Visit to the joint purchasing office of the state vocational colleges

The colleges want to replace the welding robots in their training workshops. They need a floor-mounted six-axis arc-welding robot arm, and will tender for it over four years. With our job-shop customers, plan on 300 a year.

**Work**
- 6 kg at the tool flange, its centre of mass up to 100 mm ahead of the flange and 75 mm off its axis.
- Reach 1,448 mm from the first axis to the wrist centre, as the cells are laid out for it.
- First axis turns at least 150° each way.
- At least 150°/s on the three main axes and 300°/s on the wrist axes. Repeatability ±0.1 mm.
- The wire feeder rides on the arm, up to 15 kg with its fittings. It has four M6 threads on 100 x 140 mm.

**Site**
- Spatter and grinding dust: IP54. Supply 220 V. ISO 10218-1 applies, including a safe end to the main axes' travel if the control fails.
- Welding current must not pass through the arm.
- Pedestals stay. Their tops are 500 mm square, with M16 screws coming up on a 200 mm square. Cables and their connections may overhang.
- Present tools stay: Ø45 recess, six M4 on a Ø34 circle.
- At most 220 kg complete with welding gear, for the workshop hoist.

**Upkeep**
- 1,500 hours a year. College technicians change the grease with the robot on its pedestal.
- A robot sent for overhaul goes back without re-teaching.
- It must know its position after eight weeks without power.

**Price**
The lowest compliant bid wins. We expect a ceiling near €15,000 for the arm without controller and welding gear, so aim to build it for €7,500.

**Our side**
We have milling, turning, sheet-metal, moulding and paint shops, and an assembly hall. Foundries, forges, extruders, gear cutters and several drive makers supply us.

The designer's answer:

## What each axis has to hold

The reach is split into 170 mm from J1 to J2, 585 mm of lower arm, and a forearm 675 mm long that lies 155 mm above J3: 170 + 585 + √(675² + 155²) = 1,448 mm.

The flange is 85 mm past the wrist centre, so the tool's lever is √(185² + 75²) = 200 mm. J4 and J5 must hold 6 x 9.81 x 0.200 = 12 N m, and J6 6 x 9.81 x 0.075 = 4.4 N m.

J3 also holds the elbow, forearm and feeder. I estimate a mass moment of 14.5 kg m at its worst angle, or 142 N m. J2 then sees about 490 N m with the lower arm level. Both are to be tested.

## Where the weight and the drives go

| Question | Chosen | Also weighed | Why it loses |
|---|---|---|---|
| Feeder | over the elbow | halfway along the forearm | J3 would hold about 185 N m, over its 167 |
| Weight on J2 | a larger reducer | spring balancer | one more assembly to buy and service; the drive holds 490 N m without it |
| Lower arm | on one side | fork round the elbow | a second bearing at each end and a wider casting |
| J5 and J6 motors | in the forearm, with belts | at the elbow, with long shafts | concentric shafts through J4 need more bearings and gears; the two motors cost J3 only 2 x 0.65 x 9.81 x 0.47 = 6 N m |
| Cables past J1 | a loop round a solid reducer | hollow reducer | dearer, and it pushes the motor off the axis |

The build cost decides the second and last rows. For the same reason J1 and J2 share one motor type.

## Six drives

±0.1 mm at full reach is 0.24 arc minutes at J1. That calls for very little backlash at the joints, so J1 to J3 get cycloidal reducers and J4 to J6 strain-wave ones.

| Axis | Motor, ratio | Asked at rest, N m | Rated / peak, N m | Top speed, °/s | Motor then, rpm |
|---|---|---|---|---|---|
| J1 | 1.8 kW, 121 | 0 | 412 / 1,029 | 175 | 3,530 |
| J2 | 1.8 kW, 129 | 490 | 580 / 1,750 | 175 | 3,760 |
| J3 | 750 W, 121 | 142 | 167 / 350 | 185 | 3,730 |
| J4 | 400 W, 50 | 12 | 22 / 66 | 330 | 2,750 |
| J5 | 100 W, 80 | 12 | 17 / 53 | 360 | 4,800 |
| J6 | 100 W, 50 | 4.4 | 7 / 23 | 600 | 5,000 |

J2's motor gives 5.7 x 129 x 0.8 = 588 N m. J1's reducer, rated 412 N m, would be too small here.

The motors' rated speed is near 3,000 rpm (1,800 W / 5.7 N m = 316 rad/s). All but J4 go above it at top speed, which the motor supplier must confirm.

The reducers' own bearings carry the axes; J5 also has a ball bearing on its other side. J4's allows 258 N m of tilt. With 6 kg right at the flange, forearm, wrist and tool bring about 65 N m at rest and 240 N m at the 412 N m that J3's reducer stands for a moment. A tool centred 100 mm ahead adds 6 N m at rest and, in proportion, brings the peak to 240 x 71 / 65 = 262 N m, just over the limit. J3's driver is therefore set to a peak of 350 N m. Even if only the part above rest shrinks with it, the tilt is 71 + (262 - 71) x 350 / 412 = 233 N m. J3 then has 350 - 142 = 208 N m left to speed up its load instead of 270, so it does so about a quarter more slowly. J1 tilts the bearing sideways as well: a stop of 21.4 kN x 0.2 m = 4,280 N m brings 800 N m across J4, so J1's peak brings about 800 x 1,029 / 4,280 = 192 N m. Both peaks make √(233² + 192²) = 302 N m, which is too much: J1's peak must be set lower too.

J5's reducer comes without a seal at its output, where grinding dust from the fork would reach its bearing. A lip seal of 63 x 71 x 5 mm in the wrist housing runs on the reducer's case. The housing keeps a wall of 4.5 mm round it.

## Running past the end of travel

J1 to J3 have fixed stops with crush buffers. A Ø36 honeycomb buffer yields at 21 MPa, or 21.4 kN, and shortens by 18.2 mm, so it takes 389 J. I estimate 325 J for J1 and 320 J for J2, stretched and at full speed. J3's Ø25 buffer takes 79 J against 65 J. This assumes that the drive is off at impact: J2's peak torque would add 1,750 x 18.2 / 123 = 259 J.

The buffers don't yield at the drives' peak torque: J1's 1,029 N m is 5.1 kN at 200 mm. They are renewed after a crash. A rubber buffer would survive, but would throw the arm back.

## Cables through turning joints

In the base, six leads lie in a Ø32 spring guard that makes a rolling U of 67 mm radius as J1 turns. A Ø40 conduit takes two trunks outside the lower arm to the elbow. Four 5 mm leads pass J4 inside a plastic tube of 16 mm bore, within a hollow drive shaft. Connectors behind the elbow let the J4 belt be changed.

## Keeping weld current out

The feeder stands on 5 mm of phenolic laminate, and its screws pass through insulating bushes. A second laminate piece and bushes separate the torch from the tool flange. No metal pin bridges either.

## Materials and processes at 300 a year

Sand patterns suit hollow shapes in this number; permanent moulds for eleven different castings wouldn't fit the cost aim. Castings get 1 to 2° of draft on most walls, and 2 to 3 mm of stock on most milled faces. Iron stays low or where buffers strike. From the elbow outward, the same walls in iron would weigh 2.7 times as much.

| Pieces | Material | Process |
|---|---|---|
| Base, turntable | cast iron | cored sand casting, milling |
| Lower arm, J2 and J3 stop rings | ductile iron | sand casting, milling |
| Elbow, forearm, wrist, covers | aluminium A356 | cored sand casting, milling |
| J4 housing, wrist nose, bearing carrier, sleeve, tool adapter | 6061-T6 | turning |
| J4 plate, torch holder, sensor block | 6061-T6 | milling |
| Connector plate, battery cover, guard holder | 6061-T6 | laser |
| Sensor plates | 5052-H32 | laser |
| Mounting plate, motor plates, feeder bracket | S235 | laser; bracket folded |
| J4 shaft, cross shaft, cartridge | C45 | turning |
| J1 stop; tensioner | C45 | milling; sawing |
| Tool flange | stainless 303 | turning |
| Cable guard tube and bush | acetal | sawing; turning |
| Insulators | phenolic laminate | turning; sawing |
| Gaskets | NBR | laser |
| Battery board | FR4 | printed circuit board |

Motors, reducers, bearings, belts, mitre gears, buffers, connectors and welding gear are bought. Bearings, belts and screws are catalogue sizes, so the colleges can buy spares openly.

## Bolting down, lifting and upkeep

The pedestal's 200 mm square lies under the cable room, where nobody can reach a nut. A 25 mm plate, 410 mm square, takes the pedestal screws in its threads and the base on a 300 mm square. It stays behind when the robot leaves. One of its two Ø10 pins enters a hole in the base and the other a slot, which puts the robot back in place.

Two M16 eye bolts on the turntable lift it. Each is good for 700 kg.

Grease rooms have M10 plugs. J1's old grease leaves through a tube to the rear plate. Two lithium cells, each with a fuse and diode, keep the turn counts, so one can be changed while the other works.

## Order of assembly

1. Bolt the J1 reducer into the turntable, clamp the J1 cable loop to turntable and base, set the turntable on the base and screw up from below.
2. Fit the mounting plate, J1 motor and stop, then J2's reducer, stop ring and motor.
3. Hang the lower arm, then the elbow with J3 built in.
4. Fit the J4 housing, then its reducer, screwed up from behind. Add the forearm with its finished wrist, then the J4 motor and belt.
5. Lay the rest of the harness and close the covers.
6. Mount feeder, torch and sensor, and set zeros with a 6 mm gauge in the notches.

## Against the brief

| Target | Verdict |
|---|---|
| 6 kg, with its offsets | by calculation every drive holds its load at rest, and J4's bearing stands J3's set peak, 233 of 258 N m, but not J1's with it, 302 N m, until that is lowered; to be tested |
| Reach 1,448 mm | met |
| J1 150° each way | met, 165° |
| 150 and 300°/s | 175 and 330°/s planned; to be tested |
| ±0.1 mm | to be tested |
| Feeder, 15 kg, M6 on 100 x 140 | fit met; load to be tested with J2 and J3; the bracket may take a slight set in a crash, so it needs thicker sheet |
| IP54 | gaskets and lip seals fitted, also at J5's reducer; to be tested |
| 220 V | met by the motors; the colleges must say whether they have one phase or three |
| ISO 10218-1, stops | missed if a drive still pushes at peak torque, and where the feeder can strike the J1 motor before a stop acts; elsewhere, with the drives cut, to be tested; a way to move the axes without drive power is still to be designed |
| No weld current in the arm | insulated at both ends; a present tool bolted straight to the flange needs its own insulation; to be tested |
| Pedestal and tool face | tool face met, Ø45 and six M4 on Ø34, but its pressed-in Ø4 pin must be made removable for present tools without a hole for it; the plate fits if the pedestal screws can be turned and stand up at most 25 mm, to be asked of the colleges |
| 220 kg | 150 + 30 + 15 + 6 = 201 kg estimated, with plate, heaviest feeder and tool; to be weighed |
| 1,500 hours a year | reducer life to be tested |
| Grease changed on the pedestal | met for J1 to J3, with one port in and one out each; missed for J4 to J6, where the only plug is the wrist's, for filling |
| Return without re-teaching | pinned; 0.1 mm of play in J1's zero notch, 185 mm out, moves the wrist 0.8 mm, so the notches need tolerances; to be tested |
| Eight weeks without power | to be tested |
| €7,500 | not costed, which must be done before the bid; served by sand castings, no balancer, a solid J1 reducer and a shared motor |

Weak spots:
- A hard J2 stop tilts J1's bearing by about 3.2 kN m: 21.4 kN x 0.123 m, plus 0.6 kN m of weight. The reducer maker must confirm it, or J1 needs a larger one.
- The feeder passes the lower arm's buffers by only about 3 mm, which casting tolerances can use up: the feeder must move sideways, away from the arm, as the lug is already bevelled down to the buffers' edge. With the lower arm leaning back, the controller must keep it away from the J1 motor. If the control fails, nothing does, so J2's or J3's stops must move in.
- The torch cable holds J4 and J6 to less than their range; how much is left has to be worked out.
- J5 turns J6's gear train a little, which the controller corrects.

To be done next. The model below has neither yet, and mustn't be released without both:
1. Give J1 to J3 limit switches, wired past the controller into both safety channels, that cut the drives before a buffer is struck. How far ahead they must act has to be worked out; it costs some travel, of which J1 has 15° to spare.
2. Give J4 to J6 grease ports for filling and draining that can be reached from outside, which may mean other reducers.

design.py (build123d, millimetres) builds the pieces and their assembly, and ends with product, the parts list, where each made piece names the folder of its shop programs. Its other words: bodies: what moves as one, the first standing still; joins: how the copies of a body hold; joints: a tree, each at 0 in the pose drawn; couples: gears, screws, belts and cables; cables: drawn only; order: each copy with the way it comes from, and how far; show: about six seconds of the product at work; stands: false if it is held, hung or bolted down; mounted: what a wall, door or bench holds; carries: the load of its use; yearly: how many are made in a year; spec: the ratings, loads, sizes and flows of such a product; drives: what moves each axis; tools: tool points with their payload; tolerances: datums, sizes and fits that matter, by piece. Part 1 of 5:

FILE: design.py
"""Six-axis arc-welding robot: 6 kg payload, 1,448 mm reach, with wire feeder, torch and seam sensor."""

import math
from bisect import bisect
from functools import cache
from itertools import accumulate
from typing import NamedTuple

from build123d import *


# ---------------------------------------------------------------- axes
SHOULDER_X, SHOULDER_Z = 170, 375  # J2, from J1 and the sole
ARM_LENGTH = 585  # J2 to J3
ELBOW_RISE = 155  # J3 to J4
FOREARM_LENGTH = 675  # J3 to the wrist centre, along J4
WRIST_LENGTH = 85  # wrist centre to the tool face
POSE = {"J1": 10, "J2": 35.5, "J3": -4.5, "J4": 0, "J5": 60, "J6": -42}  # from the lower arm upright and the forearm level
TRAVEL = {"J1": (-165, 165), "J2": (-75, 135), "J3": (-170, 83), "J4": (-180, 180), "J5": (-130, 130), "J6": (-360, 360)}

MOUNTING_PLATE = 25
BASE = Pos(0, 0, MOUNTING_PLATE)
TURNTABLE = BASE * Rot(0, 0, POSE["J1"])
ARM = TURNTABLE * Pos(SHOULDER_X, 0, SHOULDER_Z) * Rot(0, POSE["J2"], 0)
ELBOW = ARM * Pos(0, 0, ARM_LENGTH) * Rot(0, POSE["J3"], 0)
FOREARM = ELBOW * Pos(0, 0, ELBOW_RISE) * Rot(POSE["J4"], 0, 0)
WRIST = FOREARM * Pos(FOREARM_LENGTH, 0, 0) * Rot(0, POSE["J5"], 0)
TOOL = WRIST * Pos(WRIST_LENGTH, 0, 0) * Rot(POSE["J6"], 0, 0)

# ---------------------------------------------------------------- shop standards
DRAFT = 1.5  # degrees, on castings
STOCK = 3  # on cast faces that are machined
LEAD = 0.5  # lead-in chamfer of bores and spigots
EDGE = 0.3  # cut edges that a hand meets are broken by this much: with the chamfer mill, or on small pieces by tumbling
PLAY = 0.02  # comes off a spigot in an H7 bore
SEAT = 0.006  # goes on the journal of an inner ring (k5)
FLOAT = 0.5  # end room of a support bearing, whose shaft is located by its reducer
SLIDING = 0.02  # goes on the seat of its outer ring (G7), so that it floats and goes in by hand
POINT = 140  # drill point, degrees
PITCH = {3: 0.5, 4: 0.7, 5: 0.8, 6: 1, 8: 1.25, 10: 1.5, 12: 1.75, 14: 2, 16: 2}
GLAND_PITCH = 1.5
CLEAR = {3: 3.4, 4: 4.5, 5: 5.5, 6: 6.6, 8: 9, 10: 11, 12: 13.5, 14: 15.5, 16: 18}
HEAD = {3: 5.5, 4: 7, 5: 8.5, 6: 10, 8: 13, 10: 16, 12: 18, 14: 21, 16: 24}  # ISO 4762
KEYS = {8: (3, 1.2), 14: (5, 2), 19: (6, 2.5), 20: (6, 2.5), 25: (3, 1.7), 32: (6, 2.5)}  # by shaft: width, and height over the shaft
KEY_ROOM, KEY_LENGTH = 0.2, 12  # over a key; length of the loose keys
GASKET, GASKET_GAP = 1, 0.8  # as cut, and as squeezed
# Screws are class 12.9, set with medium thread locker; machined joints without a gasket get flange sealant; ball bearings are sealed on both sides.
SUB = Mode.SUBTRACT


# ---------------------------------------------------------------- sketches and planes
def polar(radius, degrees):
    return radius * math.cos(math.radians(degrees)), radius * math.sin(math.radians(degrees))


def circle_of(d, count, start=0.0):
    """Places on a bolt circle."""
    return [polar(d / 2, start + 360 * k / count) for k in range(count)]


def grid(us, vs):
    return [(u, v) for u in us for v in vs]


def oblong(u0, u1, v0, v1, r=0):
    return [(u0, v0, r), (u1, v0, r), (u1, v1, r), (u0, v1, r)]


def stadium(u0, u1, r):
    """A slot between two centres on the u axis."""
    return oblong(u0 - r, u1 + r, -r, r, r)


def level(z, way=1, x=0, y=0):
    """A plane that looks up (1) or down (-1)."""
    return Plane((x, y, z), (1, 0, 0), (0, 0, way))


def side(y, way, x=0, z=0):
    """A plane that looks along y, with u along x."""
    return Plane((x, y, z), (1, 0, 0), (0, way, 0))


def front(x, way=1, y=0, z=0):
    """A plane that looks along x, with v along z."""
    return Plane((x, y, z), (0, way, 0), (way, 0, 0))


def outline(points, plane=Plane.XY):
    """A face within corners (u, v), or (u, v, radius) where they are rounded."""
    corners, ends, edges = [Vector(*p[:2]) for p in points], [], []
    for k, p in enumerate(points):
        at, r = corners[k], p[2] if len(p) > 2 else 0
        a, b = (corners[k - 1] - at).normalized(), (corners[(k + 1) % len(points)] - at).normalized()
        half = math.radians(a.get_angle(b)) / 2
        ends.append((at + a * (r / math.tan(half)), at + (a + b).normalized() * (r / math.sin(half) - r), at + b * (r / math.tan(half))) if r else (at, None, at))
    for (start, middle, end), following in zip(ends, ends[1:] + ends[:1]):
        if middle is not None:
            edges.append(Edge.make_three_point_arc(start, middle, end))
        if (following[0] - end).length > 1e-6:
            edges.append(Edge.make_line(end, following[0]))
    face = Face(Wire(edges))
    return plane.location * (face if face.normal_at().Z > 0 else -face)


def disc(d, plane=Plane.XY, at=(0, 0)):
    return plane.location * Pos(*at) * Face(Wire.make_circle(d / 2))


def spin(profile, plane=Plane.XY, mode=Mode.ADD):
    """Revolves corners (radius, height) about the plane's normal."""
    return revolve(outline(profile, Plane(plane.origin, plane.x_dir, -plane.y_dir)), Axis(plane.origin, plane.z_dir), mode=mode)


def pad(sketch, plane, start, end, mode=Mode.ADD):
    """Extrudes corners, or a circle of that diameter, between two heights over the plane."""
    at = plane.offset(start)
    return extrude(outline(sketch, at) if isinstance(sketch, list) else disc(sketch, at), end - start, plane.z_dir, mode=mode)


def drafted(sketch, plane, *heights, mode=Mode.ADD, draft=DRAFT):
    """Extrudes from the plane to each height, narrowing by the draft."""
    for height in heights:
        face = outline(sketch, plane) if isinstance(sketch, list) else disc(sketch, plane)
        extrude(face if height > 0 else -face, abs(height), taper=draft, mode=mode)


def pitched(plane, start, end, half):
    """Trims to two ends along the plane's u, each leaning by three quarters of the draft from the parting at v = 0."""
    lean = half * math.tan(math.radians(DRAFT * 0.75))
    pad([(start, 0), (start + lean, -half), (end - lean, -half), (end, 0), (end - lean, half), (start + lean, half)], plane, -1000, 1000, Mode.INTERSECT)


# ---------------------------------------------------------------- machined features; each plane looks out of the metal
class Flat(NamedTuple):
    """A face: all that stands over it, within the sketch and outside the island's diameter, is cut away."""
    plane: Plane
    sketch: list | float
    height: float
    island: float = 0


class Bore(NamedTuple):
    """Steps (diameter, depth); fits: the diameters that are H7, with a lead-in at each mouth."""
    plane: Plane
    steps: list
    fits: tuple = ()


class Groove(NamedTuple):
    """A face groove for an O-ring."""
    plane: Plane
    bore: float
    cord: float

    width = property(lambda self: self.cord * 1.4)
    depth = property(lambda self: self.cord * 0.8)


class Holes(NamedTuple):
    """Equal holes: "clear", "tap" or "ream"; seat: (diameter, height) of a spot face or counterbore whose floor is the plane."""
    plane: Plane
    at: list
    d: float
    depth: float
    kind: str = "clear"
    through: bool = False
    seat: tuple = ()
    pitch: float = 0

    @property
    def drill(self):
        return self.d - 0.15 if self.kind == "ream" else round(self.d - self.pitch, 2)

    @property
    def drill_depth(self):
        return self.depth if self.through else self.depth + (0.6 if self.kind == "ream" else 3 * self.pitch)

    def places(self, lift=0.0):
        return [self.plane.location * Pos(u, v, lift) for u, v in self.at]


def clearance(plane, at, m, depth, seat=()):
    return Holes(plane, at, CLEAR[m], depth, "clear", True, seat)


def tapped(plane, at, m, depth, through=False, seat=(), pitch=0):
    return Holes(plane, at, m, depth, "tap", through, seat, pitch or PITCH[m])


ZERO_GAUGE = 6  # each axis has a notch in both of its links; at its zero, a stepped gauge of this thickness enters both


def zero_notch(origin, along, out, start, end, depth, r=2.5):
    """A slot in the face that looks toward out, between two distances from the origin."""
    return Flat(Plane(origin, along, out).offset(-depth), oblong(start, end, -ZERO_GAUGE / 2, ZERO_GAUGE / 2, r), depth)


def key_top(shaft):
    return shaft / 2 + KEYS[shaft][1]


def key_seat(shaft, z, length=KEY_LENGTH):
    """The round-ended seat of a square key, on the +x side of a shaft about Z."""
    width = KEYS[shaft][0]
    return Flat(front(key_top(shaft) - width, z=z), oblong(-width / 2, width / 2, -length / 2, length / 2, width / 2), width)


def key(shaft, start, end):
    """The key that a bought shaft comes with."""
    seat = key_seat(shaft, (start + end) / 2, end - start)
    pad(seat.sketch, seat.plane, 0, seat.height)


def keyway(shaft, start, end, plane=Plane.XY):
    """Through a hub about the plane's normal, toward its u."""
    pad(oblong(0, key_top(shaft) + KEY_ROOM, -KEYS[shaft][0] / 2, KEYS[shaft][0] / 2), plane, start, end, SUB)


def machine(*features):
    """Cuts features into the part that is being built."""
    for f in features:
        if isinstance(f, Flat):
            face = outline(f.sketch, f.plane) if isinstance(f.sketch, list) else disc(f.sketch, f.plane)
            extrude(face.cut(disc(f.island, f.plane)).faces() if f.island else face, f.height, f.plane.z_dir, mode=SUB)
        elif isinstance(f, Groove):
            spin(oblong(f.bore / 2, f.bore / 2 + f.width, -f.depth, 0), f.plane, SUB)
        elif isinstance(f, Bore):
            profile, top = [(0, 0)], 0
            for d, depth in f.steps:
                profile += [(d / 2 + LEAD, -top), (d / 2, -top - LEAD)] if d in f.fits else [(d / 2, -top)]
                profile, top = profile + [(d / 2, -depth)], depth
            spin(profile + [(0, -top)], f.plane, SUB)
        else:
            profile = [(0, f.seat[1]), (f.seat[0] / 2, f.seat[1]), (f.seat[0] / 2, 0)] if f.seat else [(0, 0)]
            profile += [(f.d / 2, 0), (f.d / 2, -f.depth if f.kind == "tap" else -f.drill_depth)]
            if f.kind == "tap" and not f.through:
                profile += [(f.drill / 2, -f.depth), (f.drill / 2, -f.drill_depth)]
            profile += [(0, -f.drill_depth - (0 if f.through else f.drill / 2 / math.tan(math.radians(POINT / 2))))]
            hole = spin(profile, mode=Mode.PRIVATE)
            add([place * hole for place in f.places()], mode=SUB)


# ---------------------------------------------------------------- lofted bodies
def section(x, y0, y1, z0, z1, n, slope):
    """The outline across X at x; n: 2 an ellipse, 6 nearly square. Both halves lean in from the parting at z = 0."""
    y, half, edges = (y0 + y1) / 2, (y1 - y0) / 2, []
    for high in (z1, z0):
        lean = min(slope * abs(high), 0.6 * half)
        turns = [k * math.pi / 400 for k in range(401)]
        rise = [abs(math.sin(t)) ** (2 / n) if 0 < k < 400 else 0 for k, t in enumerate(turns)]
        fine = [Vector(x, y + (half - lean * r) * math.copysign(abs(math.cos(t)) ** (2 / n), math.cos(t)), high * r) for t, r in zip(turns, rise)]
        run = [0, *accumulate((b - a).length for a, b in zip(fine, fine[1:]))]
        spots = [(bisect(run, s := run[-1] * k / 16) - 1, s) for k in range(1, 16)]
        points = [fine[0], *(fine[i] + (fine[i + 1] - fine[i]) * ((s - run[i]) / (run[i + 1] - run[i])) for i, s in spots), fine[-1]]
        ways = [Vector(0, -lean, way * high).normalized() * (run[-1] / 16) for way in (1, -1)]
        edges.append(Edge.make_spline(points, ways, parameters=list(range(17)), scale=False))
    return Wire(edges)


def barrel(x, radius, way, y0, y1, n, fall=0):
    """Rows of a hub about Y at x, from its middle to its tip, which lies toward way; y1 falls toward the tip."""
    return [(x + way * radius * math.cos(math.radians(a)), y0, y1 - fall * math.cos(math.radians(a)), -radius * math.sin(math.radians(a)), radius * math.sin(math.radians(a)), n) for a in (90, 78, 66, 54, 42, 30, 19, 9)][::way]


def even(rows):
    """Rows at even steps, on curves that pass through the given ones and never overshoot them."""
    steps = [math.hypot(b[0] - a[0], max(abs(v - u) for u, v in zip(a[1:5], b[1:5]))) for a, b in zip(rows, rows[1:])]
    rates = [[(v - u) / h for u, v in zip(a, b)] for a, b, h in zip(rows, rows[1:], steps)]
    slopes = [rates[0], *([2 * p * q / (p + q) if p * q > 0 else 0 for p, q in zip(a, b)] for a, b in zip(rates, rates[1:])), rates[-1]]
    out, count = [], min(max(round(sum(steps) / 15), 14), 40)
    for i in range(count):
        s, k = i * sum(steps) / (count - 1), 0
        while k < len(steps) - 1 and s > steps[k]:
            s, k = s - steps[k], k + 1
        t, h = s / steps[k], steps[k]
        out.append([(1 + 2 * t) * (1 - t) ** 2 * a + t * (1 - t) ** 2 * h * p + t * t * (3 - 2 * t) * b + t * t * (t - 1) * h * q for a, b, p, q in zip(rows[k], rows[k + 1], slopes[k], slopes[k + 1])])
    return out


def flow(rows, plane, mode=Mode.ADD, draft=DRAFT):
    """Lofts a smooth body along the plane's X through rows (x, y0, y1, z0, z1, n); the mould opens along its Z."""
    add(Solid.make_loft([plane * section(*row, math.tan(math.radians(draft))) for row in even(rows)]), mode=mode)


# ---------------------------------------------------------------- bought drives, by their catalogue faces
class Servo(NamedTuple):
    name: str
    frame: int
    length: int  # stator and brake
    brake: int
    encoder: int
    spigot: int
    spigot_height: float
    circle: int
    screw: int
    flange: int
    shaft: int
    shaft_length: int
    grams: int
    seal: tuple = ()  # oil seal of the shaft: bore, outside, width

    bolts = property(lambda self: circle_of(self.circle, 4, 45))


MAIN_MOTOR = Servo("AC servo motor 110 frame 220 V 1.8 kW 5.7 N m with oil seal, 24 V brake and absolute encoder", 110, 160, 40, 38, 95, 5, 130, 8, 12, 19, 40, 7400, (20, 40, 6))
ELBOW_MOTOR = Servo("AC servo motor 80 frame 220 V 750 W 2.4 N m with oil seal, 24 V brake and absolute encoder", 80, 118, 34, 26, 70, 3, 90, 6, 8, 19, 35, 3200, (20, 35, 4))
ROLL_MOTOR = Servo("AC servo motor 60 frame 220 V 400 W 1.27 N m with 24 V brake, absolute encoder and tapped flange", 60, 108, 32, 22, 50, 3, 70, 5, 7, 14, 30, 1700)
WRIST_MOTOR = Servo("AC servo motor 40 frame 220 V 100 W 0.32 N m with 24 V brake, absolute encoder and tapped flange", 40, 82, 28, 18, 30, 2.5, 46, 4, 5, 8, 25, 650)


class Cycloid(NamedTuple):
    """Heights run from the face that the case's flange seats on, toward the output."""
    name: str
    flange_d: int
    flange: int
    spigot_d: int
    spigot: int
    circle: int
    screw: int
    output_d: int
    output: int
    output_circle: int
    output_screw: int
    output_depth: int
    grams: int
    ratio: int  # turns of the motor, which is fast to the case, for one of the carrier

    bolts = property(lambda self: circle_of(self.circle, 16, 11.25))
    output_bolts = property(lambda self: [polar(self.output_circle / 2, a + b) for a in (0, 180) for b in (-36, 0, 36)])
    dowel = property(lambda self: [(0, self.output_circle / 2 + 6)])


MAIN_REDUCER = Cycloid("two-stage cycloidal reducer RV-40E 1:121", 190, 22, 160, 30, 175, 8, 135, 46, 92, 14, 27, 9500, 121)
SHOULDER_REDUCER = Cycloid("two-stage cycloidal reducer RV-80N 1:129", 189, 22, 160, 30, 175, 8, 140, 46, 92, 14, 27, 9300, 129)
ELBOW_REDUCER = Cycloid("two-stage cycloidal reducer RV-20E 1:121", 147, 20, 124, 25, 135, 6, 105, 40, 72, 10, 21, 4700, 121)
MOTOR_GAP = 45  # from a cycloidal reducer's back to its motor's flange
OUTPUT_PILOT = 3  # depth of the recess that takes its output
OUTPUT_SEAL = (30, 2.5)  # O-ring round the output's bore, inside its bolts
# The recess centres the output, and a diamond pin clocks it: the pin's two lands bear round the axis only, and leave 0.075 each way along the radius.
DOWEL, DIAMOND_PLAY = 8, 0.03
DIAMOND_LAND, DIAMOND_TIGHT = 1 / 5, 1 / 400  # width of a land and oversize of the shank, in diameters
PLUG = 10  # thread of the grease plugs
OUTLET_D, OUTLET_SEAT, OUTLET_LEADS = 40, 48, [(-9, 8), (9, 6)]  # a hole that a motor's plugs pass; place and diameter of the leads in its split grommet


class Buffer(NamedTuple):
    """A crush buffer: aluminium honeycomb between a steel disc with a stud and a polyurethane pad. It gives way at an even 21 MPa over 70% of the honeycomb's height.
    One is screwed into each flank of a cast lug. It bears a drive's peak torque unharmed, and is renewed after a crash."""
    d: int
    height: int
    screw: int
    stud: int

    core = property(lambda self: self.height - BUFFER_DISC - BUFFER_PAD)
    kilonewtons = property(lambda self: 0.021 * math.pi / 4 * self.d ** 2)
    stroke = property(lambda self: 0.7 * self.core)


BUFFER_DISC, BUFFER_PAD = 2, 2
BUFFER, J3_BUFFER = Buffer(36, 30, 8, 10), Buffer(25, 15, 6, 8)
OVERRUN, J1_OVERRUN = 1, 0.5  # degrees from the end of the travel to the buffer: at a cast horn, and at J1's milled block


# ---------------------------------------------------------------- base
DRUM_R, DRUM_TOP, DRUM_WALL, DRUM_FLOOR = 180, 188, 9, 14
FOOT_HALF, FOOT_R, FOOT_THICK = 172, 24, 20
ANCHOR_PITCH, JACK_PITCH = 300, 260
BOX_REAR, BOX_HALF, BOX_BOTTOM, BOX_TOP, BOX_DRAFT = -229, 110, 14, 146, 1.1
BOX_MIDDLE = (BOX_BOTTOM + BOX_TOP) / 2
J1_SEAT = 198
J1_OUTPUT = J1_SEAT - MAIN_REDUCER.output
J1_MOTOR = J1_SEAT + MAIN_REDUCER.spigot + MOTOR_GAP
PEDESTAL_R, PEDESTAL_PLATE = 76, 26
J1_BUFFER_R, J1_BUFFER_Z = 200, 168
J1_LUG_HALF, J1_LUG_R, J1_LUG_FOOT, J1_LUG_TOP = 11, 220, 149, 186
# The six leads of the J1 loop lie loose in a guard: an open-wound spring of 1.2 mm steel wire, at a pitch of 4.
HARNESS_R, GUARD_SPRING_D, FLOOR_CLAMP, DECK_CLAMP = 131, 32, 168, 125  # the J1 loop, and the angles of its clamps on base and turntable
CLAMP_HALF, CLAMP_SEAT, CLAMP_SCREWS = 21, 7, grid((-20, 20), (0,))  # DIN 3015, group 4
GREASE_Z, GREASE_COIL, GREASE_RISE = 72, 32, 12  # the tube from J1's lower grease port to the connector plate: its height, and the radius and rise of its spare turn
SERVICE_TURN, SERVICE_Z = 228, 114  # where the harness turns back on its way from the socket, and its height there

BASE_REAR = front(BOX_REAR, -1, z=BOX_MIDDLE)
BASE_SOLE = Flat(level(0, -1), oblong(-190, 190, -190, 190), STOCK)
BASE_RIM = Flat(level(DRUM_TOP), 2 * DRUM_R + 6, STOCK, island=2 * (DRUM_R - DRUM_WALL) - 14)
BASE_GROOVE = Groove(BASE_RIM.plane, 341, 2.5)
BASE_PEDESTAL = Flat(level(J1_OUTPUT + OUTPUT_PILOT), 2 * PEDESTAL_R + 8, STOCK)
BASE_PILOT = Bore(BASE_PEDESTAL.plane, [(MAIN_REDUCER.output_d, OUTPUT_PILOT)], (MAIN_REDUCER.output_d,))
BASE_SEAL = Groove(level(J1_OUTPUT), *OUTPUT_SEAL)
BASE_BOLTS = clearance(level(J1_OUTPUT - PEDESTAL_PLATE, -1), MAIN_REDUCER.output_bolts, 14, PEDESTAL_PLATE)
BASE_CEILING = Flat(BASE_BOLTS.plane, 118, STOCK)
BASE_DOWEL = Holes(level(J1_OUTPUT), MAIN_REDUCER.dowel, DOWEL, 10, "ream")
BASE_PLUG = tapped(level(J1_OUTPUT), [(0, 0)], PLUG, PEDESTAL_PLATE, True)
BASE_ANCHORS = clearance(level(FOOT_THICK), grid(*[(-ANCHOR_PITCH / 2, ANCHOR_PITCH / 2)] * 2), 16, FOOT_THICK, (34, STOCK))
BASE_JACKS = tapped(level(0, -1), grid((-JACK_PITCH / 2, JACK_PITCH / 2), (-ANCHOR_PITCH / 2, ANCHOR_PITCH / 2)), 10, FOOT_THICK + 2, True)
BASE_LUG_TOP = Flat(level(J1_LUG_TOP), oblong(-J1_LUG_R - 12, 3 - DRUM_R, -24, 24, 8), STOCK)
BASE_LUG_FLANKS = [Flat(level(J1_LUG_FOOT, y=way * (J1_LUG_HALF + 5)), stadium(-J1_LUG_R - 8, -DRUM_R - 2, 5), J1_LUG_TOP - J1_LUG_FOOT) for way in (1, -1)]
BASE_BUFFERS = tapped(side(J1_LUG_HALF, 1, -J1_BUFFER_R, J1_BUFFER_Z), [(0, 0)], BUFFER.screw, 2 * J1_LUG_HALF, True)
BASE_ZERO = zero_notch((0, 0, J1_LUG_TOP), (-1, 0, 0), (0, 0, 1), DRUM_R - 2, DRUM_R + 14, 5)
# Two dowels in the mounting plate put the robot back where it stood: one enters a reamed hole, the other a slot that points at that hole.
PIN_AT, PIN_SLIDE = Vector(ANCHOR_PITCH / 2, -120), 1.5
BASE_PIN = Holes(level(0, -1), [(PIN_AT.X, -PIN_AT.Y)], 10, 12, "ream")
BASE_PIN_SLOT = Flat(Plane(-PIN_AT, PIN_AT, (0, 0, -1)).offset(-BASE_PIN.depth), stadium(-PIN_SLIDE, PIN_SLIDE, (BASE_PIN.d + PLAY) / 2), BASE_PIN.depth)
BASE_CLAMP = tapped(Plane((*polar(HARNESS_R, FLOOR_CLAMP), DRUM_FLOOR), (*polar(1, FLOOR_CLAMP), 0), (0, 0, 1)), CLAMP_SCREWS, 6, DRUM_FLOOR, True)
BASE_GREASE = Holes(front(-PEDESTAL_R - 2, -1, z=GREASE_Z), [(0, 0)], 12, 12, through=True)
BASE_EARTH = tapped(level(DRUM_FLOOR - 2), [(-138, -70)], 6, DRUM_FLOOR - 2, True, (14, 4))
BASE_BACK = Flat(BASE_REAR, oblong(-BOX_HALF - 6, BOX_HALF + 6, -72, 72), STOCK + 3)
BASE_BACK_SCREWS = tapped(BASE_REAR, grid((-99, 0, 99), (-57, 57)), 5, 11)
MOUNTING_OUTLINE, MOUNTING_CHAMFER = oblong(-205, 205, -205, 205, 25), 0.5
MOUNTING_ACCESS = 130  # to the J1 bolts
MOUNTING_SCREWS = tapped(level(0), BASE_ANCHORS.at, 16, MOUNTING_PLATE, True)
MOUNTING_PINS = Holes(level(0), [(way * PIN_AT.X, way * PIN_AT.Y) for way in (1, -1)], BASE_PIN.d, MOUNTING_PLATE, "ream", True)
PEDESTAL_SCREWS = tapped(level(0), grid((-100, 100), (-100, 100)), 16, MOUNTING_PLATE, True)


@cache
def make_mounting_plate():
    with BuildPart() as plate:
        pad(MOUNTING_OUTLINE, Plane.XY, -MOUNTING_PLATE, 0)
        pad(MOUNTING_ACCESS, Plane.XY, -MOUNTING_PLATE, 0, SUB)
        chamfer(plate.edges().filter_by(Plane.XY), MOUNTING_CHAMFER)
        machine(MOUNTING_SCREWS, MOUNTING_PINS, PEDESTAL_SCREWS)
    return plate.part


@cache
def base_outside():
    with BuildPart() as body:
        drafted(oblong(-FOOT_HALF, FOOT_HALF, -FOOT_HALF, FOOT_HALF, FOOT_R), level(FOOT_THICK), 2, -FOOT_THICK - STOCK)
        spin([(0, -STOCK), (DRUM_R - 0.6, -STOCK), (DRUM_R, FOOT_THICK), (DRUM_R - 3.2, DRUM_TOP + STOCK), (0, DRUM_TOP + STOCK)])
        with BuildPart() as box:
            drafted(oblong(BOX_REAR - STOCK - 2, -110, -BOX_HALF - 2, BOX_HALF + 2), level(FOOT_THICK), BOX_TOP - FOOT_THICK, BOX_BOTTOM - FOOT_THICK, draft=BOX_DRAFT)
            fillet(box.edges().filter_by(Axis.X).group_by(Axis.Z)[-1], 12)
        drafted(oblong(-J1_LUG_R, DRUM_WALL - DRUM_R, -J1_LUG_HALF - 4, J1_LUG_HALF + 4, 4), level(BOX_TOP - 6), J1_LUG_TOP + STOCK - BOX_TOP + 6)
    return body.part


@cache
def base_rooms():
    """The drum's room with the box's, and the pocket under the pedestal, each with its core print."""
    r, top, ceiling = DRUM_R - DRUM_WALL, J1_OUTPUT + OUTPUT_PILOT + STOCK, J1_OUTPUT - PEDESTAL_PLATE - STOCK
    with BuildPart() as drum:
        spin([(0, top), (PEDESTAL_R, top, 3), (PEDESTAL_R + 3, DRUM_FLOOR, 8), (r, DRUM_FLOOR, 8), (r - 4, DRUM_TOP + 40), (0, DRUM_TOP + 40)])
        pad(oblong(-94, 94, -50, 51, 12), BASE_REAR, -118, STOCK + 5)
        drafted(oblong(BOX_REAR - 45, BOX_REAR - STOCK + 2, -98, 98), level(FOOT_THICK), 116, -4)
        add(base_outside().cut(pad(oblong(-94, 94, -50, 51, 12), BASE_REAR, -20, 20, Mode.PRIVATE)).intersect(pad(oblong(-120, 120, -80, 80), BASE_REAR, 0, 20, Mode.PRIVATE)), mode=SUB)
    with BuildPart() as pocket:
        spin([(0, -35), (67, -35), (69, FOOT_THICK), (66, ceiling, 6), (0, ceiling)])
    return [drum.part, pocket.part]


@cache
def make_base():
    with BuildPart() as base:
        add(base_outside())
        add(base_rooms(), mode=SUB)
        machine(BASE_SOLE, BASE_RIM, BASE_GROOVE, BASE_PEDESTAL, BASE_PILOT, BASE_SEAL, BASE_CEILING, BASE_BOLTS, BASE_DOWEL, BASE_PLUG)
        machine(BASE_ANCHORS, BASE_JACKS, BASE_PIN, BASE_PIN_SLOT, BASE_EARTH, BASE_CLAMP, BASE_GREASE, BASE_BACK, BASE_BACK_SCREWS)
        machine(BASE_LUG_TOP, *BASE_LUG_FLANKS, BASE_BUFFERS, BASE_ZERO)
    return base.part


# ---------------------------------------------------------------- turntable
DISC_R, DISC_BOTTOM, DISC_TOP = 178, 190, 208
DOME_R, MOTOR_BOSS_R = 99, 77
BARREL_R, BARREL_BACK = 98, 15
J2_SEAT = -72
J2_OUTPUT = J2_SEAT - SHOULDER_REDUCER.output
J2_MOTOR = J2_SEAT + SHOULDER_REDUCER.spigot + MOTOR_GAP
PYLON = [(186, 10, 186, -66, 62, 3.2), (214, 14, 193, -68, 62, 3.2), (240, 30, 190, -66, 52, 3.5), (270, 52, 202, -64, 36, 4), (300, 70, 228, -63, 20, 4.5), (335, 78, 248, -62, 10, 5), (372, 84, 252, -60, 6, 5)]
CABLE_HOLE, CABLE_HOLE_D = side(0, -1, 140, 250), 42
DECK_R, DECK_END = 200, 36  # the machined deck
NOSE_X = 183  # seat of the J1 stop
COVER_FACE, COVER_OUT, COVER_IN, COVER_TOP, COVER_WALL = -56, 176, 104, 268, 4
COVER_ANGLES = (18, 53), (20, 43)  # of the screws along its outer and its inner wall
COVER_SCREWS = [polar(r, 180 + way * a) for r, angles in zip((COVER_OUT - 9, COVER_IN + 9), COVER_ANGLES) for a in angles for way in (1, -1)]
CONDUIT_D, CONDUIT_Y, HOLDER_HEIGHT, HOLDER_PITCH = 40, -136, 32, 54
HARNESS_HOLE, HARNESS_D = level(DISC_TOP, x=-139), 50
# The robot is hoisted by two eye bolts DIN 580 M16 (collar 35, shank 27; 700 kg each along the shank), which stand upright on a pad on the barrel, over its centre of mass
# in the transport pose (J2 at 10, J3 at 83 and J5 at -90 degrees). Either alone bears the whole. In service their threads are plugged.
EYE, EYE_COLLAR, EYE_SHANK, EYE_PITCH = 16, 35, 27, 70
EYE_PAD = level(SHOULDER_Z + BARREL_R - STOCK, x=155, y=-15)
EYE_PAD_HALF = (EYE_PITCH + EYE_COLLAR) / 2 + 4, EYE_COLLAR / 2 + 4

J2_FACE = side(J2_SEAT, -1, SHOULDER_X, SHOULDER_Z)
J2_BACK = side(J2_MOTOR, 1, SHOULDER_X, SHOULDER_Z)
TURNTABLE_SOLE = Flat(level(DISC_BOTTOM, -1), oblong(-186, 200, -186, 186), 8)
TURNTABLE_J1_BORE = Bore(TURNTABLE_SOLE.plane, [(MAIN_REDUCER.flange_d + 2, J1_SEAT - DISC_BOTTOM), (MAIN_REDUCER.spigot_d, J1_SEAT - DISC_BOTTOM + MAIN_REDUCER.spigot + 1)], (MAIN_REDUCER.spigot_d,))
TURNTABLE_J1_SCREWS = tapped(level(J1_SEAT, -1), MAIN_REDUCER.bolts, 8, 15)
TURNTABLE_DECK = Flat(level(DISC_TOP), [(-DECK_R, -DECK_R, DECK_R), (DECK_END, -DECK_R), (DECK_END, -DOME_R - 1, 25), (-DOME_R - 1, -DOME_R - 1, DOME_R + 1), (-DOME_R - 1, DOME_R + 1, DOME_R + 1), (DECK_END, DOME_R + 1, 25), (DECK_END, DECK_R), (-DECK_R, DECK_R, DECK_R)], 6)
TURNTABLE_J1_PAD = Flat(level(J1_MOTOR), oblong(-90, 60, -90, 90), 12)
TURNTABLE_J1_SPIGOT = Bore(level(J1_MOTOR), [(MAIN_MOTOR.spigot, 10)], (MAIN_MOTOR.spigot,))
TURNTABLE_J1_WEB = Bore(level(J1_MOTOR - 26, -1), [(76, 11)])  # holds the casting while it is milled, and is then cut out
TURNTABLE_J1_GROOVE = Groove(level(J1_MOTOR), 100, 2.5)
TURNTABLE_J1_MOTOR = tapped(level(J1_MOTOR), MAIN_MOTOR.bolts, 8, 15)
TURNTABLE_J2_FACE = Flat(J2_FACE, 2 * BARREL_R + 6, STOCK)
TURNTABLE_J2_BORE = Bore(J2_FACE, [(SHOULDER_REDUCER.spigot_d, SHOULDER_REDUCER.spigot + 1)], (SHOULDER_REDUCER.spigot_d,))
TURNTABLE_J2_SCREWS = tapped(J2_FACE, SHOULDER_REDUCER.bolts, 8, 15)
TURNTABLE_J2_PAD = Flat(J2_BACK, 152, 22)
TURNTABLE_J2_SPIGOT = Bore(J2_BACK, [(MAIN_MOTOR.spigot, 10)], (MAIN_MOTOR.spigot,))
TURNTABLE_J2_GROOVE = Groove(J2_BACK, 100, 2.5)
TURNTABLE_J2_MOTOR = tapped(J2_BACK, MAIN_MOTOR.bolts, 8, 15)
TURNTABLE_HARNESS = Bore(HARNESS_HOLE, [(HARNESS_D, DISC_TOP - DISC_BOTTOM)])
TURNTABLE_COVER_SCREWS = tapped(level(DISC_TOP), COVER_SCREWS, 5, 12.5)
TURNTABLE_HOLDER_SCREWS = tapped(level(DISC_TOP, x=6, y=CONDUIT_Y), grid((0,), (-HOLDER_PITCH / 2, HOLDER_PITCH / 2)), 6, 11)
TURNTABLE_NOSE = Flat(front(NOSE_X, z=DISC_BOTTOM), oblong(-60, 60, -8, 46), 14)
TURNTABLE_STOP_SCREWS = tapped(TURNTABLE_NOSE.plane, grid((-20, 20), (31,)), 10, 19)
STOP_DOWEL_POSITION = 0.02  # both dowels of the J1 stop take its shear and are round, so their holes lie within this zone
TURNTABLE_STOP_DOWELS = Holes(TURNTABLE_NOSE.plane, grid((-24, 24), (13,)), 12, 20, "ream")
TURNTABLE_CLAMP = tapped(Plane((*polar(HARNESS_R, DECK_CLAMP), DISC_BOTTOM), (*polar(1, DECK_CLAMP), 0), (0, 0, -1)), CLAMP_SCREWS, 6, 11.5)
TURNTABLE_J1_ZERO = zero_notch((0, 0, DISC_TOP), (-1, 0, 0), (0, 0, 1), DISC_R, DISC_R + 12, DISC_TOP - DISC_BOTTOM)
TURNTABLE_J2_ZERO = zero_notch(J2_FACE.origin, (0, 0, 1), (0, -1, 0), BARREL_R - 9, BARREL_R + 4, 5)
TURNTABLE_J1_PLUG = tapped(side(95, 1, z=226), [(0, 0)], PLUG, 22, True, (18, 8))
TURNTABLE_J2_PLUG = tapped(EYE_PAD, [(0, -12)], PLUG, 48, True)  # between the eyes
TURNTABLE_EYE_PAD = Flat(EYE_PAD, oblong(-EYE_PAD_HALF[0] - 2, EYE_PAD_HALF[0] + 2, -25, 25), STOCK + 2)
TURNTABLE_EYES = tapped(EYE_PAD, grid((-EYE_PITCH / 2, EYE_PITCH / 2), (0,)), EYE, EYE_SHANK + 2)


@cache
def turntable_outside():
    with BuildPart() as body:
        spin([(0, 180), (DISC_R, 180), (DISC_R, DISC_TOP + 8), (0, DISC_TOP + 8)])
        pitched(Plane((0, 0, 0), x_dir=(0, 0, 1), z_dir=(-1, 0, 0)), DISC_BOTTOM - 5.5, DISC_TOP + 5.5, DISC_R + 2)
        drafted(oblong(-DISC_R - 7, -DISC_R + 8, DISC_BOTTOM - 3, DISC_TOP + 3), Plane.XZ, 10, -10)  # boss of the zero notch
        with BuildPart():
            spin([(0, 200), (DOME_R, 200), (DOME_R - 1, 243, 20), (MOTOR_BOSS_R, 258, 8), (MOTOR_BOSS_R - 1, J1_MOTOR + 8), (0, J1_MOTOR + 8)])
            pitched(Plane((0, 0, 0), x_dir=(0, 0, 1), z_dir=(-1, 0, 0)), 150, J1_MOTOR + 4, DOME_R + 2)
        flow(PYLON, Plane((0, 0, 0), x_dir=(0, 0, 1), z_dir=(0, 1, 0)))
        spin([(0, -BARREL_BACK), (BARREL_R - 0.4, -BARREL_BACK, 10), (BARREL_R, 0), (BARREL_R - 2, STOCK - J2_SEAT), (0, STOCK - J2_SEAT)], side(0, -1, SHOULDER_X, SHOULDER_Z))
        (x, y, z), (long, wide) = EYE_PAD.origin, EYE_PAD_HALF
        drafted(oblong(x - long, x + long, z - 48, z + STOCK, 4), Plane.XZ, wide - y, -wide - y)
    return body.part


@cache
def turntable_rooms():
    """The grease rooms of J1 and J2 and the cable way, with their core prints."""
    spigot, motor = MAIN_REDUCER.spigot_d / 2 - STOCK, MAIN_MOTOR.spigot / 2 - STOCK
    with BuildPart() as j1:
        spin([(0, 150), (spigot, 152), (spigot, J1_SEAT + 36, 4), (motor - 6, J1_MOTOR - 24), (0, J1_MOTOR - 24)])
    with BuildPart() as recess:
        spin([(0, J1_MOTOR - 16), (motor - 1, J1_MOTOR - 16, 3), (motor, J1_MOTOR), (motor, J1_MOTOR + 34), (0, J1_MOTOR + 36)])
    with BuildPart() as j2:
        spin([(0, 36), (spigot - 1, 36), (spigot + 1, -36, 4), (motor + 1, -52, 6), (motor + 1, J2_SEAT), (motor, J2_SEAT - 45), (0, J2_SEAT - 45)], J2_FACE)
    with BuildPart() as way:
        drafted(CABLE_HOLE_D + 4, CABLE_HOLE, 100, -85)
    return [j1.part, recess.part, j2.part, way.part]


@cache
def make_turntable():
    with BuildPart() as turntable:
        add(turntable_outside())
        add(turntable_rooms(), mode=SUB)
        machine(TURNTABLE_SOLE, TURNTABLE_J1_BORE, TURNTABLE_J1_SCREWS, TURNTABLE_DECK, TURNTABLE_HARNESS, TURNTABLE_COVER_SCREWS, TURNTABLE_HOLDER_SCREWS)
        machine(TURNTABLE_J1_PAD, TURNTABLE_J1_SPIGOT, TURNTABLE_J1_WEB, TURNTABLE_J1_GROOVE, TURNTABLE_J1_MOTOR, TURNTABLE_J1_PLUG)
        machine(TURNTABLE_NOSE, TURNTABLE_STOP_SCREWS, TURNTABLE_STOP_DOWELS, TURNTABLE_CLAMP, TURNTABLE_J1_ZERO, TURNTABLE_J2_ZERO)
        machine(TURNTABLE_J2_FACE, TURNTABLE_J2_BORE, TURNTABLE_J2_SCREWS, TURNTABLE_J2_PAD, TURNTABLE_J2_SPIGOT, TURNTABLE_J2_GROOVE, TURNTABLE_J2_MOTOR)
        machine(TURNTABLE_EYE_PAD, TURNTABLE_EYES, TURNTABLE_J2_PLUG)
    return turntable.part


# ---------------------------------------------------------------- lower arm; its rows run up the arm, and y outward
J3_SEAT = -60
J3_OUTPUT = J3_SEAT - ELBOW_REDUCER.output
J3_MOTOR = J3_SEAT + ELBOW_REDUCER.spigot + MOTOR_GAP
ARM_ROWS = Plane((0, 0, 0), x_dir=(0, 0, 1), z_dir=(1, 0, 0))
ARM_SKIN = [*barrel(0, 88, -1, 110, 166, 5, 16), (45, 110, 174, -79, 80, 5), (110, 112, 183, -60, 69, 5), (200, 113, 184, -46, 63, 5), (300, 112, 184, -44, 62, 5), (400, 108, 180, -47, 62, 5), (460, 103, 174, -54, 63, 5), (530, 95, 156, -66, 68, 5), *barrel(ARM_LENGTH, 73, 1, 92, 141, 5, 12)]
ARM_TUNNEL = [(66, 138, 160, -34, 34, 3), (90, 132, 169, -45, 49, 4), (135, 130, 175, -46, 57, 4.5), (200, 121, 176, -38, 55, 4.5), (300, 120, 176, -36, 54, 4.5), (400, 116, 172, -39, 54, 4.5), (450, 113, 166, -43, 52, 4.5), (490, 114, 155, -40, 43, 4), (520, 120, 145, -28, 28, 3)]
J2_WEB, J3_WEB = 20, 16  # under the bolt heads
ARM_SCOOPS = [(0, 72, 108, 42, -J2_OUTPUT + J2_WEB + STOCK), (ARM_LENGTH, 58, 452, 36, -J3_OUTPUT + J3_WEB + STOCK)]  # hub, its radius, far end, half width there, floor
HOLDERS, HOLDER_AHEAD = [(132, 182), (422, 178)], 8  # up the arm, and out to the pad
J2_BUFFER_R, J2_BUFFER_Y, J2_LUG_HALF, J2_LUG_END = 123, -92, 13, -73  # the lugs that carry the buffers
J3_BUFFER_R, J3_BUFFER_Y, J3_LUG_HALF, J3_LUG_END = 93, -78, 11, -64
J2_LUG_BEVEL = (13, 15)  # up the arm, and outward: it lets the feeder's shoulder pass the lug, up to J3's stop

ARM_J2_FACE = Flat(side(J2_OUTPUT + OUTPUT_PILOT, 1), 200, 6)
ARM_J3_FACE = Flat(side(J3_OUTPUT + OUTPUT_PILOT, 1, z=ARM_LENGTH), 154, 6)
ARM_J2_PILOT = Bore(ARM_J2_FACE.plane, [(SHOULDER_REDUCER.output_d, OUTPUT_PILOT)], (SHOULDER_REDUCER.output_d,))
ARM_J3_PILOT = Bore(ARM_J3_FACE.plane, [(ELBOW_REDUCER.output_d, OUTPUT_PILOT)], (ELBOW_REDUCER.output_d,))
ARM_SEALS = [Groove(side(J2_OUTPUT, 1), *OUTPUT_SEAL), Groove(side(J3_OUTPUT, 1, z=ARM_LENGTH), *OUTPUT_SEAL)]
ARM_J2_BOLTS = clearance(side(J2_OUTPUT - J2_WEB, -1), SHOULDER_REDUCER.output_bolts, 14, J2_WEB)
ARM_J3_BOLTS = clearance(side(J3_OUTPUT - J3_WEB, -1, z=ARM_LENGTH), ELBOW_REDUCER.output_bolts, 10, J3_WEB)
ARM_J2_FLOOR = Flat(ARM_J2_BOLTS.plane, 120, STOCK + 3)
ARM_J3_FLOOR = Flat(ARM_J3_BOLTS.plane, 94, STOCK + 3)
ARM_J2_DOWEL = Holes(side(J2_OUTPUT, 1), SHOULDER_REDUCER.dowel, DOWEL, 10, "ream")
ARM_J3_DOWEL = Holes(side(J3_OUTPUT, 1, z=ARM_LENGTH), [(0, -ELBOW_REDUCER.dowel[0][1])], DOWEL, 10, "ream")
ARM_J2_PLUG = tapped(ARM_J2_BOLTS.plane, [(0, 0)], PLUG, J2_WEB, True)
ARM_J3_PLUG = tapped(ARM_J3_BOLTS.plane, [(0, 0)], PLUG, J3_WEB, True)
ARM_J2_BUFFERS = tapped(front(J2_LUG_HALF, y=J2_BUFFER_Y, z=J2_BUFFER_R), [(0, 0)], BUFFER.screw, 2 * J2_LUG_HALF, True)
ARM_J3_BUFFERS = tapped(front(J3_LUG_HALF, y=J3_BUFFER_Y, z=ARM_LENGTH - J3_BUFFER_R), [(0, 0)], J3_BUFFER.screw, 2 * J3_LUG_HALF, True)
ARM_ZEROS = [zero_notch((0, J2_LUG_END, 0), (0, 0, 1), (0, 1, 0), J2_BUFFER_R - 22, J2_BUFFER_R, 4), zero_notch((0, J3_LUG_END, ARM_LENGTH), (0, 0, -1), (0, 1, 0), J3_BUFFER_R - 18, J3_BUFFER_R, 4)]
ARM_EYE = tapped(side(-112, -1, z=ARM_LENGTH - J3_BUFFER_R), [(0, 0)], PLUG, 19, False, (26, 8))  # seats an eye bolt DIN 580 M10 that hoists the bare arm only, 25 kg, and is then plugged
ARM_TOOLING = Holes(side(-128, -1, z=470), grid((-22, 22), (0,)), 8.5, 32, through=True)  # hold the J3 end while it is milled, and drain the scoop
ARM_PADS = [Flat(side(-out, -1, HOLDER_AHEAD, up), oblong(-48, 48, -20, 20, 10), 8) for up, out in HOLDERS]
ARM_HOLDER_SCREWS = [tapped(flat.plane, grid((-HOLDER_PITCH / 2, HOLDER_PITCH / 2), (0,)), 6, 16, True) for flat in ARM_PADS]


@cache
def arm_outside():
    with BuildPart() as body:
        flow(ARM_SKIN, ARM_ROWS)
        for up, out in HOLDERS:
            drafted(oblong(up - 15, up + 15, out - 18, out + 4, 3), ARM_ROWS, HOLDER_AHEAD + 38, HOLDER_AHEAD - 38)
        for up, buffer, end, half, root, bevel in ((J2_BUFFER_R, BUFFER, J2_LUG_END, J2_LUG_HALF, 120, J2_LUG_BEVEL), (ARM_LENGTH - J3_BUFFER_R, J3_BUFFER, J3_LUG_END, J3_LUG_HALF, 108, None)):
            first, (u, v, r), *rest = oblong(up - 0.58 * buffer.d, up + 0.58 * buffer.d, -end, root, 3)
            corner = [(u - bevel[0], v, r), (u, v + bevel[1], r)] if bevel else [(u, v, r)]
            drafted([first, *corner, *rest], ARM_ROWS, half, -half)
    return body.part


@cache
def arm_rooms():
    """One core: the tunnel, and a scoop at each hub that runs out into a print."""
    with BuildPart() as room:
        flow(ARM_TUNNEL, ARM_ROWS)
        for hub, r, end, half, floor in ARM_SCOOPS:
            way = 1 if end > hub else -1
            lean = math.atan2(abs(end - hub), half) - math.acos(r / math.hypot(half, end - hub))
            corner = r * (1 + math.sin(lean)) / math.cos(lean)
            with BuildPart() as scoop:
                pad([(corner, hub - way * r, r), (half, end, 14), (0, end + way * 2, 100), (-half, end, 14), (-corner, hub - way * r, r)], side(0, -1), floor, 235)
                fillet(scoop.faces().sort_by(Axis.Y)[-1].edges(), 6)
                pitched(Plane((0, 0, 0), x_dir=(0, -1, 0), z_dir=(0, 0, 1)), 0, 228, 90)
    return [room.part]


@cache
def make_lower_arm():
    with BuildPart() as arm:
        add(arm_outside())
        add(arm_rooms(), mode=SUB)
        machine(ARM_J2_FACE, ARM_J2_PILOT, ARM_J2_FLOOR, ARM_J2_BOLTS, ARM_J2_DOWEL, ARM_J2_PLUG, ARM_J2_BUFFERS, *ARM_SEALS, *ARM_ZEROS)
        machine(ARM_J3_FACE, ARM_J3_PILOT, ARM_J3_FLOOR, ARM_J3_BOLTS, ARM_J3_DOWEL, ARM_J3_PLUG, ARM_J3_BUFFERS, ARM_EYE, ARM_TOOLING, *ARM_PADS, *ARM_HOLDER_SCREWS)
    return arm.part


# ---------------------------------------------------------------- elbow housing
ELBOW_REAR, ELBOW_FRONT, ELBOW_BARREL_R = -50, 150, 76
ELBOW_SKIN = [(-58, 55, 215, -60, 60, 3.2), (0, 55, 215, -60, 60, 3.2), (66, 56, 215, -60, 60, 3.2), (110, 78, 215, -60, 60, 2.6), (140, 95, 214, -59, 59, 2.1), (158, 96, 214, -59, 59, 2)]
ELBOW_ROOM = [(-90, 63, 200, -50, 50, 3.4), (-40, 63, 200, -50, 50, 3.4), (-10, 62, 208, -53, 53, 3.3), (68, 63, 208, -53, 53, 3.3), (105, 84, 207, -52, 52, 2.6), (128, 112, 198, -43, 43, 2.1), (190, 113, 197, -42, 42, 2)]
ELBOW_NECK = [(-30, -50, 62, -50, 36, 4), (5, -66, 86, -54, 40, 4.5), (45, -52, 106, -56, 46, 4.5), (85, -40, 126, -54, 48, 4), (120, -30, 134, -46, 44, 3.5), (140, -24, 130, -38, 38, 3)]
J4_CENTRES = 55.5  # belt 231-3M on two pulleys of 40 teeth
J4_CIRCLE, J4_PILOT, J4_THROAT = 102, 92, 88  # the throat passes the heads of the J4 reducer's screws
FEEDER_PAD = level(ELBOW_RISE + 66, x=50)
ELBOW_RIM = (61, -101, 61, 46)  # half width, bottom and top about J4, corner radius
PLATE_SCREWS, PLATE_DOWELS = grid((-44, 44), (-84, 44)), grid((-55.5, 55.5), (-18,))

J3_FACE = side(J3_SEAT, -1)
J3_BACK = side(J3_MOTOR, 1)
ELBOW_GLAND = side(-62, -1, 49, 146)
ELBOW_J3_FACE = Flat(J3_FACE, 2 * ELBOW_BARREL_R + 6, STOCK)
ELBOW_J3_BORE = Bore(J3_FACE, [(ELBOW_REDUCER.spigot_d, ELBOW_REDUCER.spigot + 1)], (ELBOW_REDUCER.spigot_d,))
ELBOW_J3_SCREWS = tapped(J3_FACE, ELBOW_REDUCER.bolts, 6, 14)
ELBOW_J3_PAD = Flat(J3_BACK, 108, 44)
ELBOW_J3_SPIGOT = Bore(J3_BACK, [(ELBOW_MOTOR.spigot, 8)], (ELBOW_MOTOR.spigot,))
ELBOW_J3_WEB = Bore(J3_FACE.offset(-48), [(58, 9)])  # holds the casting while it is milled, and is then cut out
ELBOW_J3_GROOVE = Groove(J3_BACK, 73, 2)
ELBOW_J3_MOTOR = tapped(J3_BACK, ELBOW_MOTOR.bolts, 6, 13.5)
ELBOW_PLUG = tapped(front(-72, -1, y=-22), [(0, 0)], PLUG, 30, True, (18, 8))
ELBOW_GLAND_SEAT = Flat(ELBOW_GLAND, 68, STOCK + 1)
ELBOW_GLAND_HOLE = tapped(ELBOW_GLAND, [(0, 0)], 36, 14, True, pitch=GLAND_PITCH)
ELBOW_OUTLET_SEAT = Flat(side(57, 1, 16, ELBOW_RISE - 5), OUTLET_SEAT, 6)
ELBOW_OUTLET = Bore(ELBOW_OUTLET_SEAT.plane, [(OUTLET_D, 10)])

ELBOW_ZERO = zero_notch(J3_FACE.origin, (0, 0, -1), (0, -1, 0), ELBOW_BARREL_R - 8, ELBOW_BARREL_R + 4, 5)
ELBOW_NOSE = Flat(front(ELBOW_FRONT, z=ELBOW_RISE), 130, STOCK + 3)
ELBOW_J4_BORE = Bore(ELBOW_NOSE.plane, [(J4_PILOT, 6), (J4_THROAT, 32)], (J4_PILOT,))
ELBOW_J4_SCREWS = tapped(ELBOW_NOSE.plane, circle_of(J4_CIRCLE, 12, 15), 4, 12.5)
ELBOW_BACK = Flat(front(ELBOW_REAR, -1, z=ELBOW_RISE), oblong(-70, 70, -104, 70), 10)
ELBOW_BACK_SCREWS = tapped(ELBOW_BACK.plane, PLATE_SCREWS, 4, 10)
ELBOW_BACK_DOWELS = Holes(ELBOW_BACK.plane, PLATE_DOWELS, 4, 7, "ream")
ELBOW_TOP = Flat(FEEDER_PAD, oblong(-62, 62, -46, 46), 6)
ELBOW_FEEDER_SCREWS = tapped(FEEDER_PAD, grid((-38, 38), (-22, 22)), 8, 15)


def elbow_rim(inset=0.0):
    half, bottom, top, r = ELBOW_RIM
    return oblong(inset - half, half - inset, bottom + inset, top - inset, r - inset)


@cache
def elbow_outside():
    with BuildPart() as body:
        flow(ELBOW_SKIN, Plane.XZ)
        with BuildPart():
            pad(elbow_rim(-0.8), ELBOW_BACK.plane, -16, 10)
            pitched(Plane.XY, ELBOW_REAR - 12, ELBOW_REAR + 15, 70)
        pitched(Plane.XY, ELBOW_REAR - STOCK - 1, ELBOW_FRONT + STOCK + 1, 70)
        flow(ELBOW_NECK, Plane((0, 0, 0), x_dir=(0, 0, 1), z_dir=(0, 1, 0)))
        spin([(0, -16), (ELBOW_BARREL_R - 0.5, -16, 10), (ELBOW_BARREL_R, 0), (ELBOW_BARREL_R - 1.5, STOCK - J3_SEAT), (0, STOCK - J3_SEAT)], side(0, -1))
        drafted(oblong(-4, 104, 190, FEEDER_PAD.origin.Z + 4, 6), Plane.XZ, 34, -34)
        spin([(0, -30), (32, -30), (30, STOCK), (0, STOCK)], ELBOW_GLAND)
    return body.part


@cache
def elbow_rooms():
    """The room of the J4 drive and the grease room of J3, with their core prints."""
    spigot, motor = ELBOW_REDUCER.spigot_d / 2 - STOCK, ELBOW_MOTOR.spigot / 2 - STOCK
    with BuildPart() as drive:
        flow(ELBOW_ROOM, Plane.XZ)
        pitched(Plane.XY, -86, 186, 70)
        for at in ELBOW_FEEDER_SCREWS.places():
            spin([(0, -24), (8, -24, 3), (10, -10), (0, -10)], Plane(at), SUB)  # bosses that keep the threads blind
    with BuildPart() as j3:
        spin([(0, 32), (spigot - 1, 32), (spigot + 0.5, -49, 16), (0, -49)], J3_FACE)
    with BuildPart() as recess:
        spin([(0, -14), (motor, -14, 3), (motor + 0.5, STOCK), (51, STOCK, 3), (50, 62), (0, 62)], J3_BACK)
    return [drive.part, j3.part, recess.part]


@cache
def make_elbow_housing():
    with BuildPart() as elbow:
        add(elbow_outside())
        add(elbow_rooms(), mode=SUB)
        machine(ELBOW_J3_FACE, ELBOW_J3_BORE, ELBOW_J3_SCREWS, ELBOW_J3_PAD, ELBOW_J3_SPIGOT, ELBOW_J3_WEB, ELBOW_J3_GROOVE, ELBOW_J3_MOTOR, ELBOW_PLUG, ELBOW_ZERO)
        machine(ELBOW_GLAND_SEAT, ELBOW_GLAND_HOLE, ELBOW_OUTLET_SEAT, ELBOW_OUTLET, ELBOW_NOSE, ELBOW_J4_BORE, ELBOW_J4_SCREWS, ELBOW_BACK, ELBOW_BACK_SCREWS, ELBOW_BACK_DOWELS, ELBOW_TOP, ELBOW_FEEDER_SCREWS)
    return elbow.part


# ---------------------------------------------------------------- forearm
J4_OUTPUT, J4_FLANGE_D, J4_FLANGE, J4_FLANGE_HUB, J4_OUTPUT_CIRCLE = 204, 114, 11, 90, 102
J4_OUTPUT_PILOT = 60
TUBE_R, TUBE_WALL = 40, 7
FOREARM_R, FOREARM_HALF, FOREARM_HEEL = 53, 56, 383  # the heel is the centre of the rear round
POCKET_R, POCKET_FLOOR, BAY_HALF, WINDOW = 41, 48, 39, (386, 558, 24)
FORK_ROOT, FORK_HALF = 578, 40
CHEEK_BORE, CHEEK_CIRCLE = 63, 71
WRIST_CENTRES = {1: 165, -1: 246}  # J5 on the far side, J6 on the near one: belts 402-3M and 564-3M
MOTOR_PLATE_SCREWS = [(-22, -32), (22, -32), (0, 32)]
SIDE_SCREW_R = 46.5
SIDE_SCREWS = [*grid([FOREARM_HEEL + (FOREARM_LENGTH - FOREARM_HEEL) * k / 4 for k in range(5)], (-SIDE_SCREW_R, SIDE_SCREW_R)), (FOREARM_HEEL - SIDE_SCREW_R, 0), (FOREARM_LENGTH + SIDE_SCREW_R, 0)]

FOREARM_END = Flat(front(J4_OUTPUT, -1), J4_FLANGE_D + 14, STOCK + 2)
FOREARM_JOURNAL = Flat(front(J4_OUTPUT + J4_FLANGE + 3, -1), J4_FLANGE_D + 44, J4_FLANGE + 8, island=J4_FLANGE_D)
FOREARM_SEAT = Flat(front(J4_OUTPUT + J4_FLANGE), J4_FLANGE_D + 14, 6, island=J4_FLANGE_HUB)  # of the screws' heads
FOREARM_PILOT = Bore(FOREARM_END.plane, [(J4_OUTPUT_PILOT, 12)], (J4_OUTPUT_PILOT,))
FOREARM_SCREWS = clearance(FOREARM_SEAT.plane, circle_of(J4_OUTPUT_CIRCLE, 12, 15), 4, J4_FLANGE)
FOREARM_J4_ZERO = zero_notch((J4_OUTPUT, J4_FLANGE_D / 2, 0), (1, 0, 0), (0, 1, 0), -4, J4_FLANGE + 4, 3)
FOREARM_J5_ZERO = zero_notch((FOREARM_LENGTH + FOREARM_R + 0.5, 0, 0), (0, 1, 0), (1, 0, 0), FORK_HALF - 3, FORK_HALF + 10, 3)
FOREARM_SIDES = {way: [
    Flat(side(way * FOREARM_HALF, way), stadium(FOREARM_HEEL, FOREARM_LENGTH, FOREARM_R + 4), STOCK),
    Flat(side(way * POCKET_FLOOR, way), stadium(FOREARM_HEEL, FOREARM_LENGTH, POCKET_R), FOREARM_HALF - POCKET_FLOOR),
    Bore(side(way * POCKET_FLOOR, way, FOREARM_LENGTH), [(CHEEK_BORE, POCKET_FLOOR - FORK_HALF)], (CHEEK_BORE,)),
    tapped(side(way * POCKET_FLOOR, way, FOREARM_LENGTH), circle_of(CHEEK_CIRCLE, 6, 30), 4, POCKET_FLOOR - FORK_HALF, True),
    tapped(side(way * POCKET_FLOOR, way, FOREARM_LENGTH - centres), MOTOR_PLATE_SCREWS, 4, POCKET_FLOOR - BAY_HALF, True),
    tapped(side(way * FOREARM_HALF, way), SIDE_SCREWS, 4, 10)] for way, centres in WRIST_CENTRES.items()}


@cache
def forearm_outside():
    rear, seat, flange = J4_OUTPUT - STOCK, J4_OUTPUT + J4_FLANGE + STOCK, J4_FLANGE_D / 2 + 2
    with BuildPart() as body:
        pad(stadium(FOREARM_HEEL, FOREARM_LENGTH, FOREARM_R + 0.5), Plane.XZ, -2 * FOREARM_HALF, 2 * FOREARM_HALF)
        pitched(front(0), -FOREARM_HALF - STOCK, FOREARM_HALF + STOCK, FOREARM_R + 1)
        spin([(0, rear - 2), (flange, rear - 2), (flange, seat - 0.5), (TUBE_R, seat + 0.5, 4), (TUBE_R - 1, 322, 40), (FOREARM_R - 3, 368), (0, 368)], Plane((0, 0, 0), (0, 1, 1), (1, 0, 0)))
        pitched(Plane.XZ, rear - 1.2, 2 * FOREARM_LENGTH, flange + 1)
    return body.part
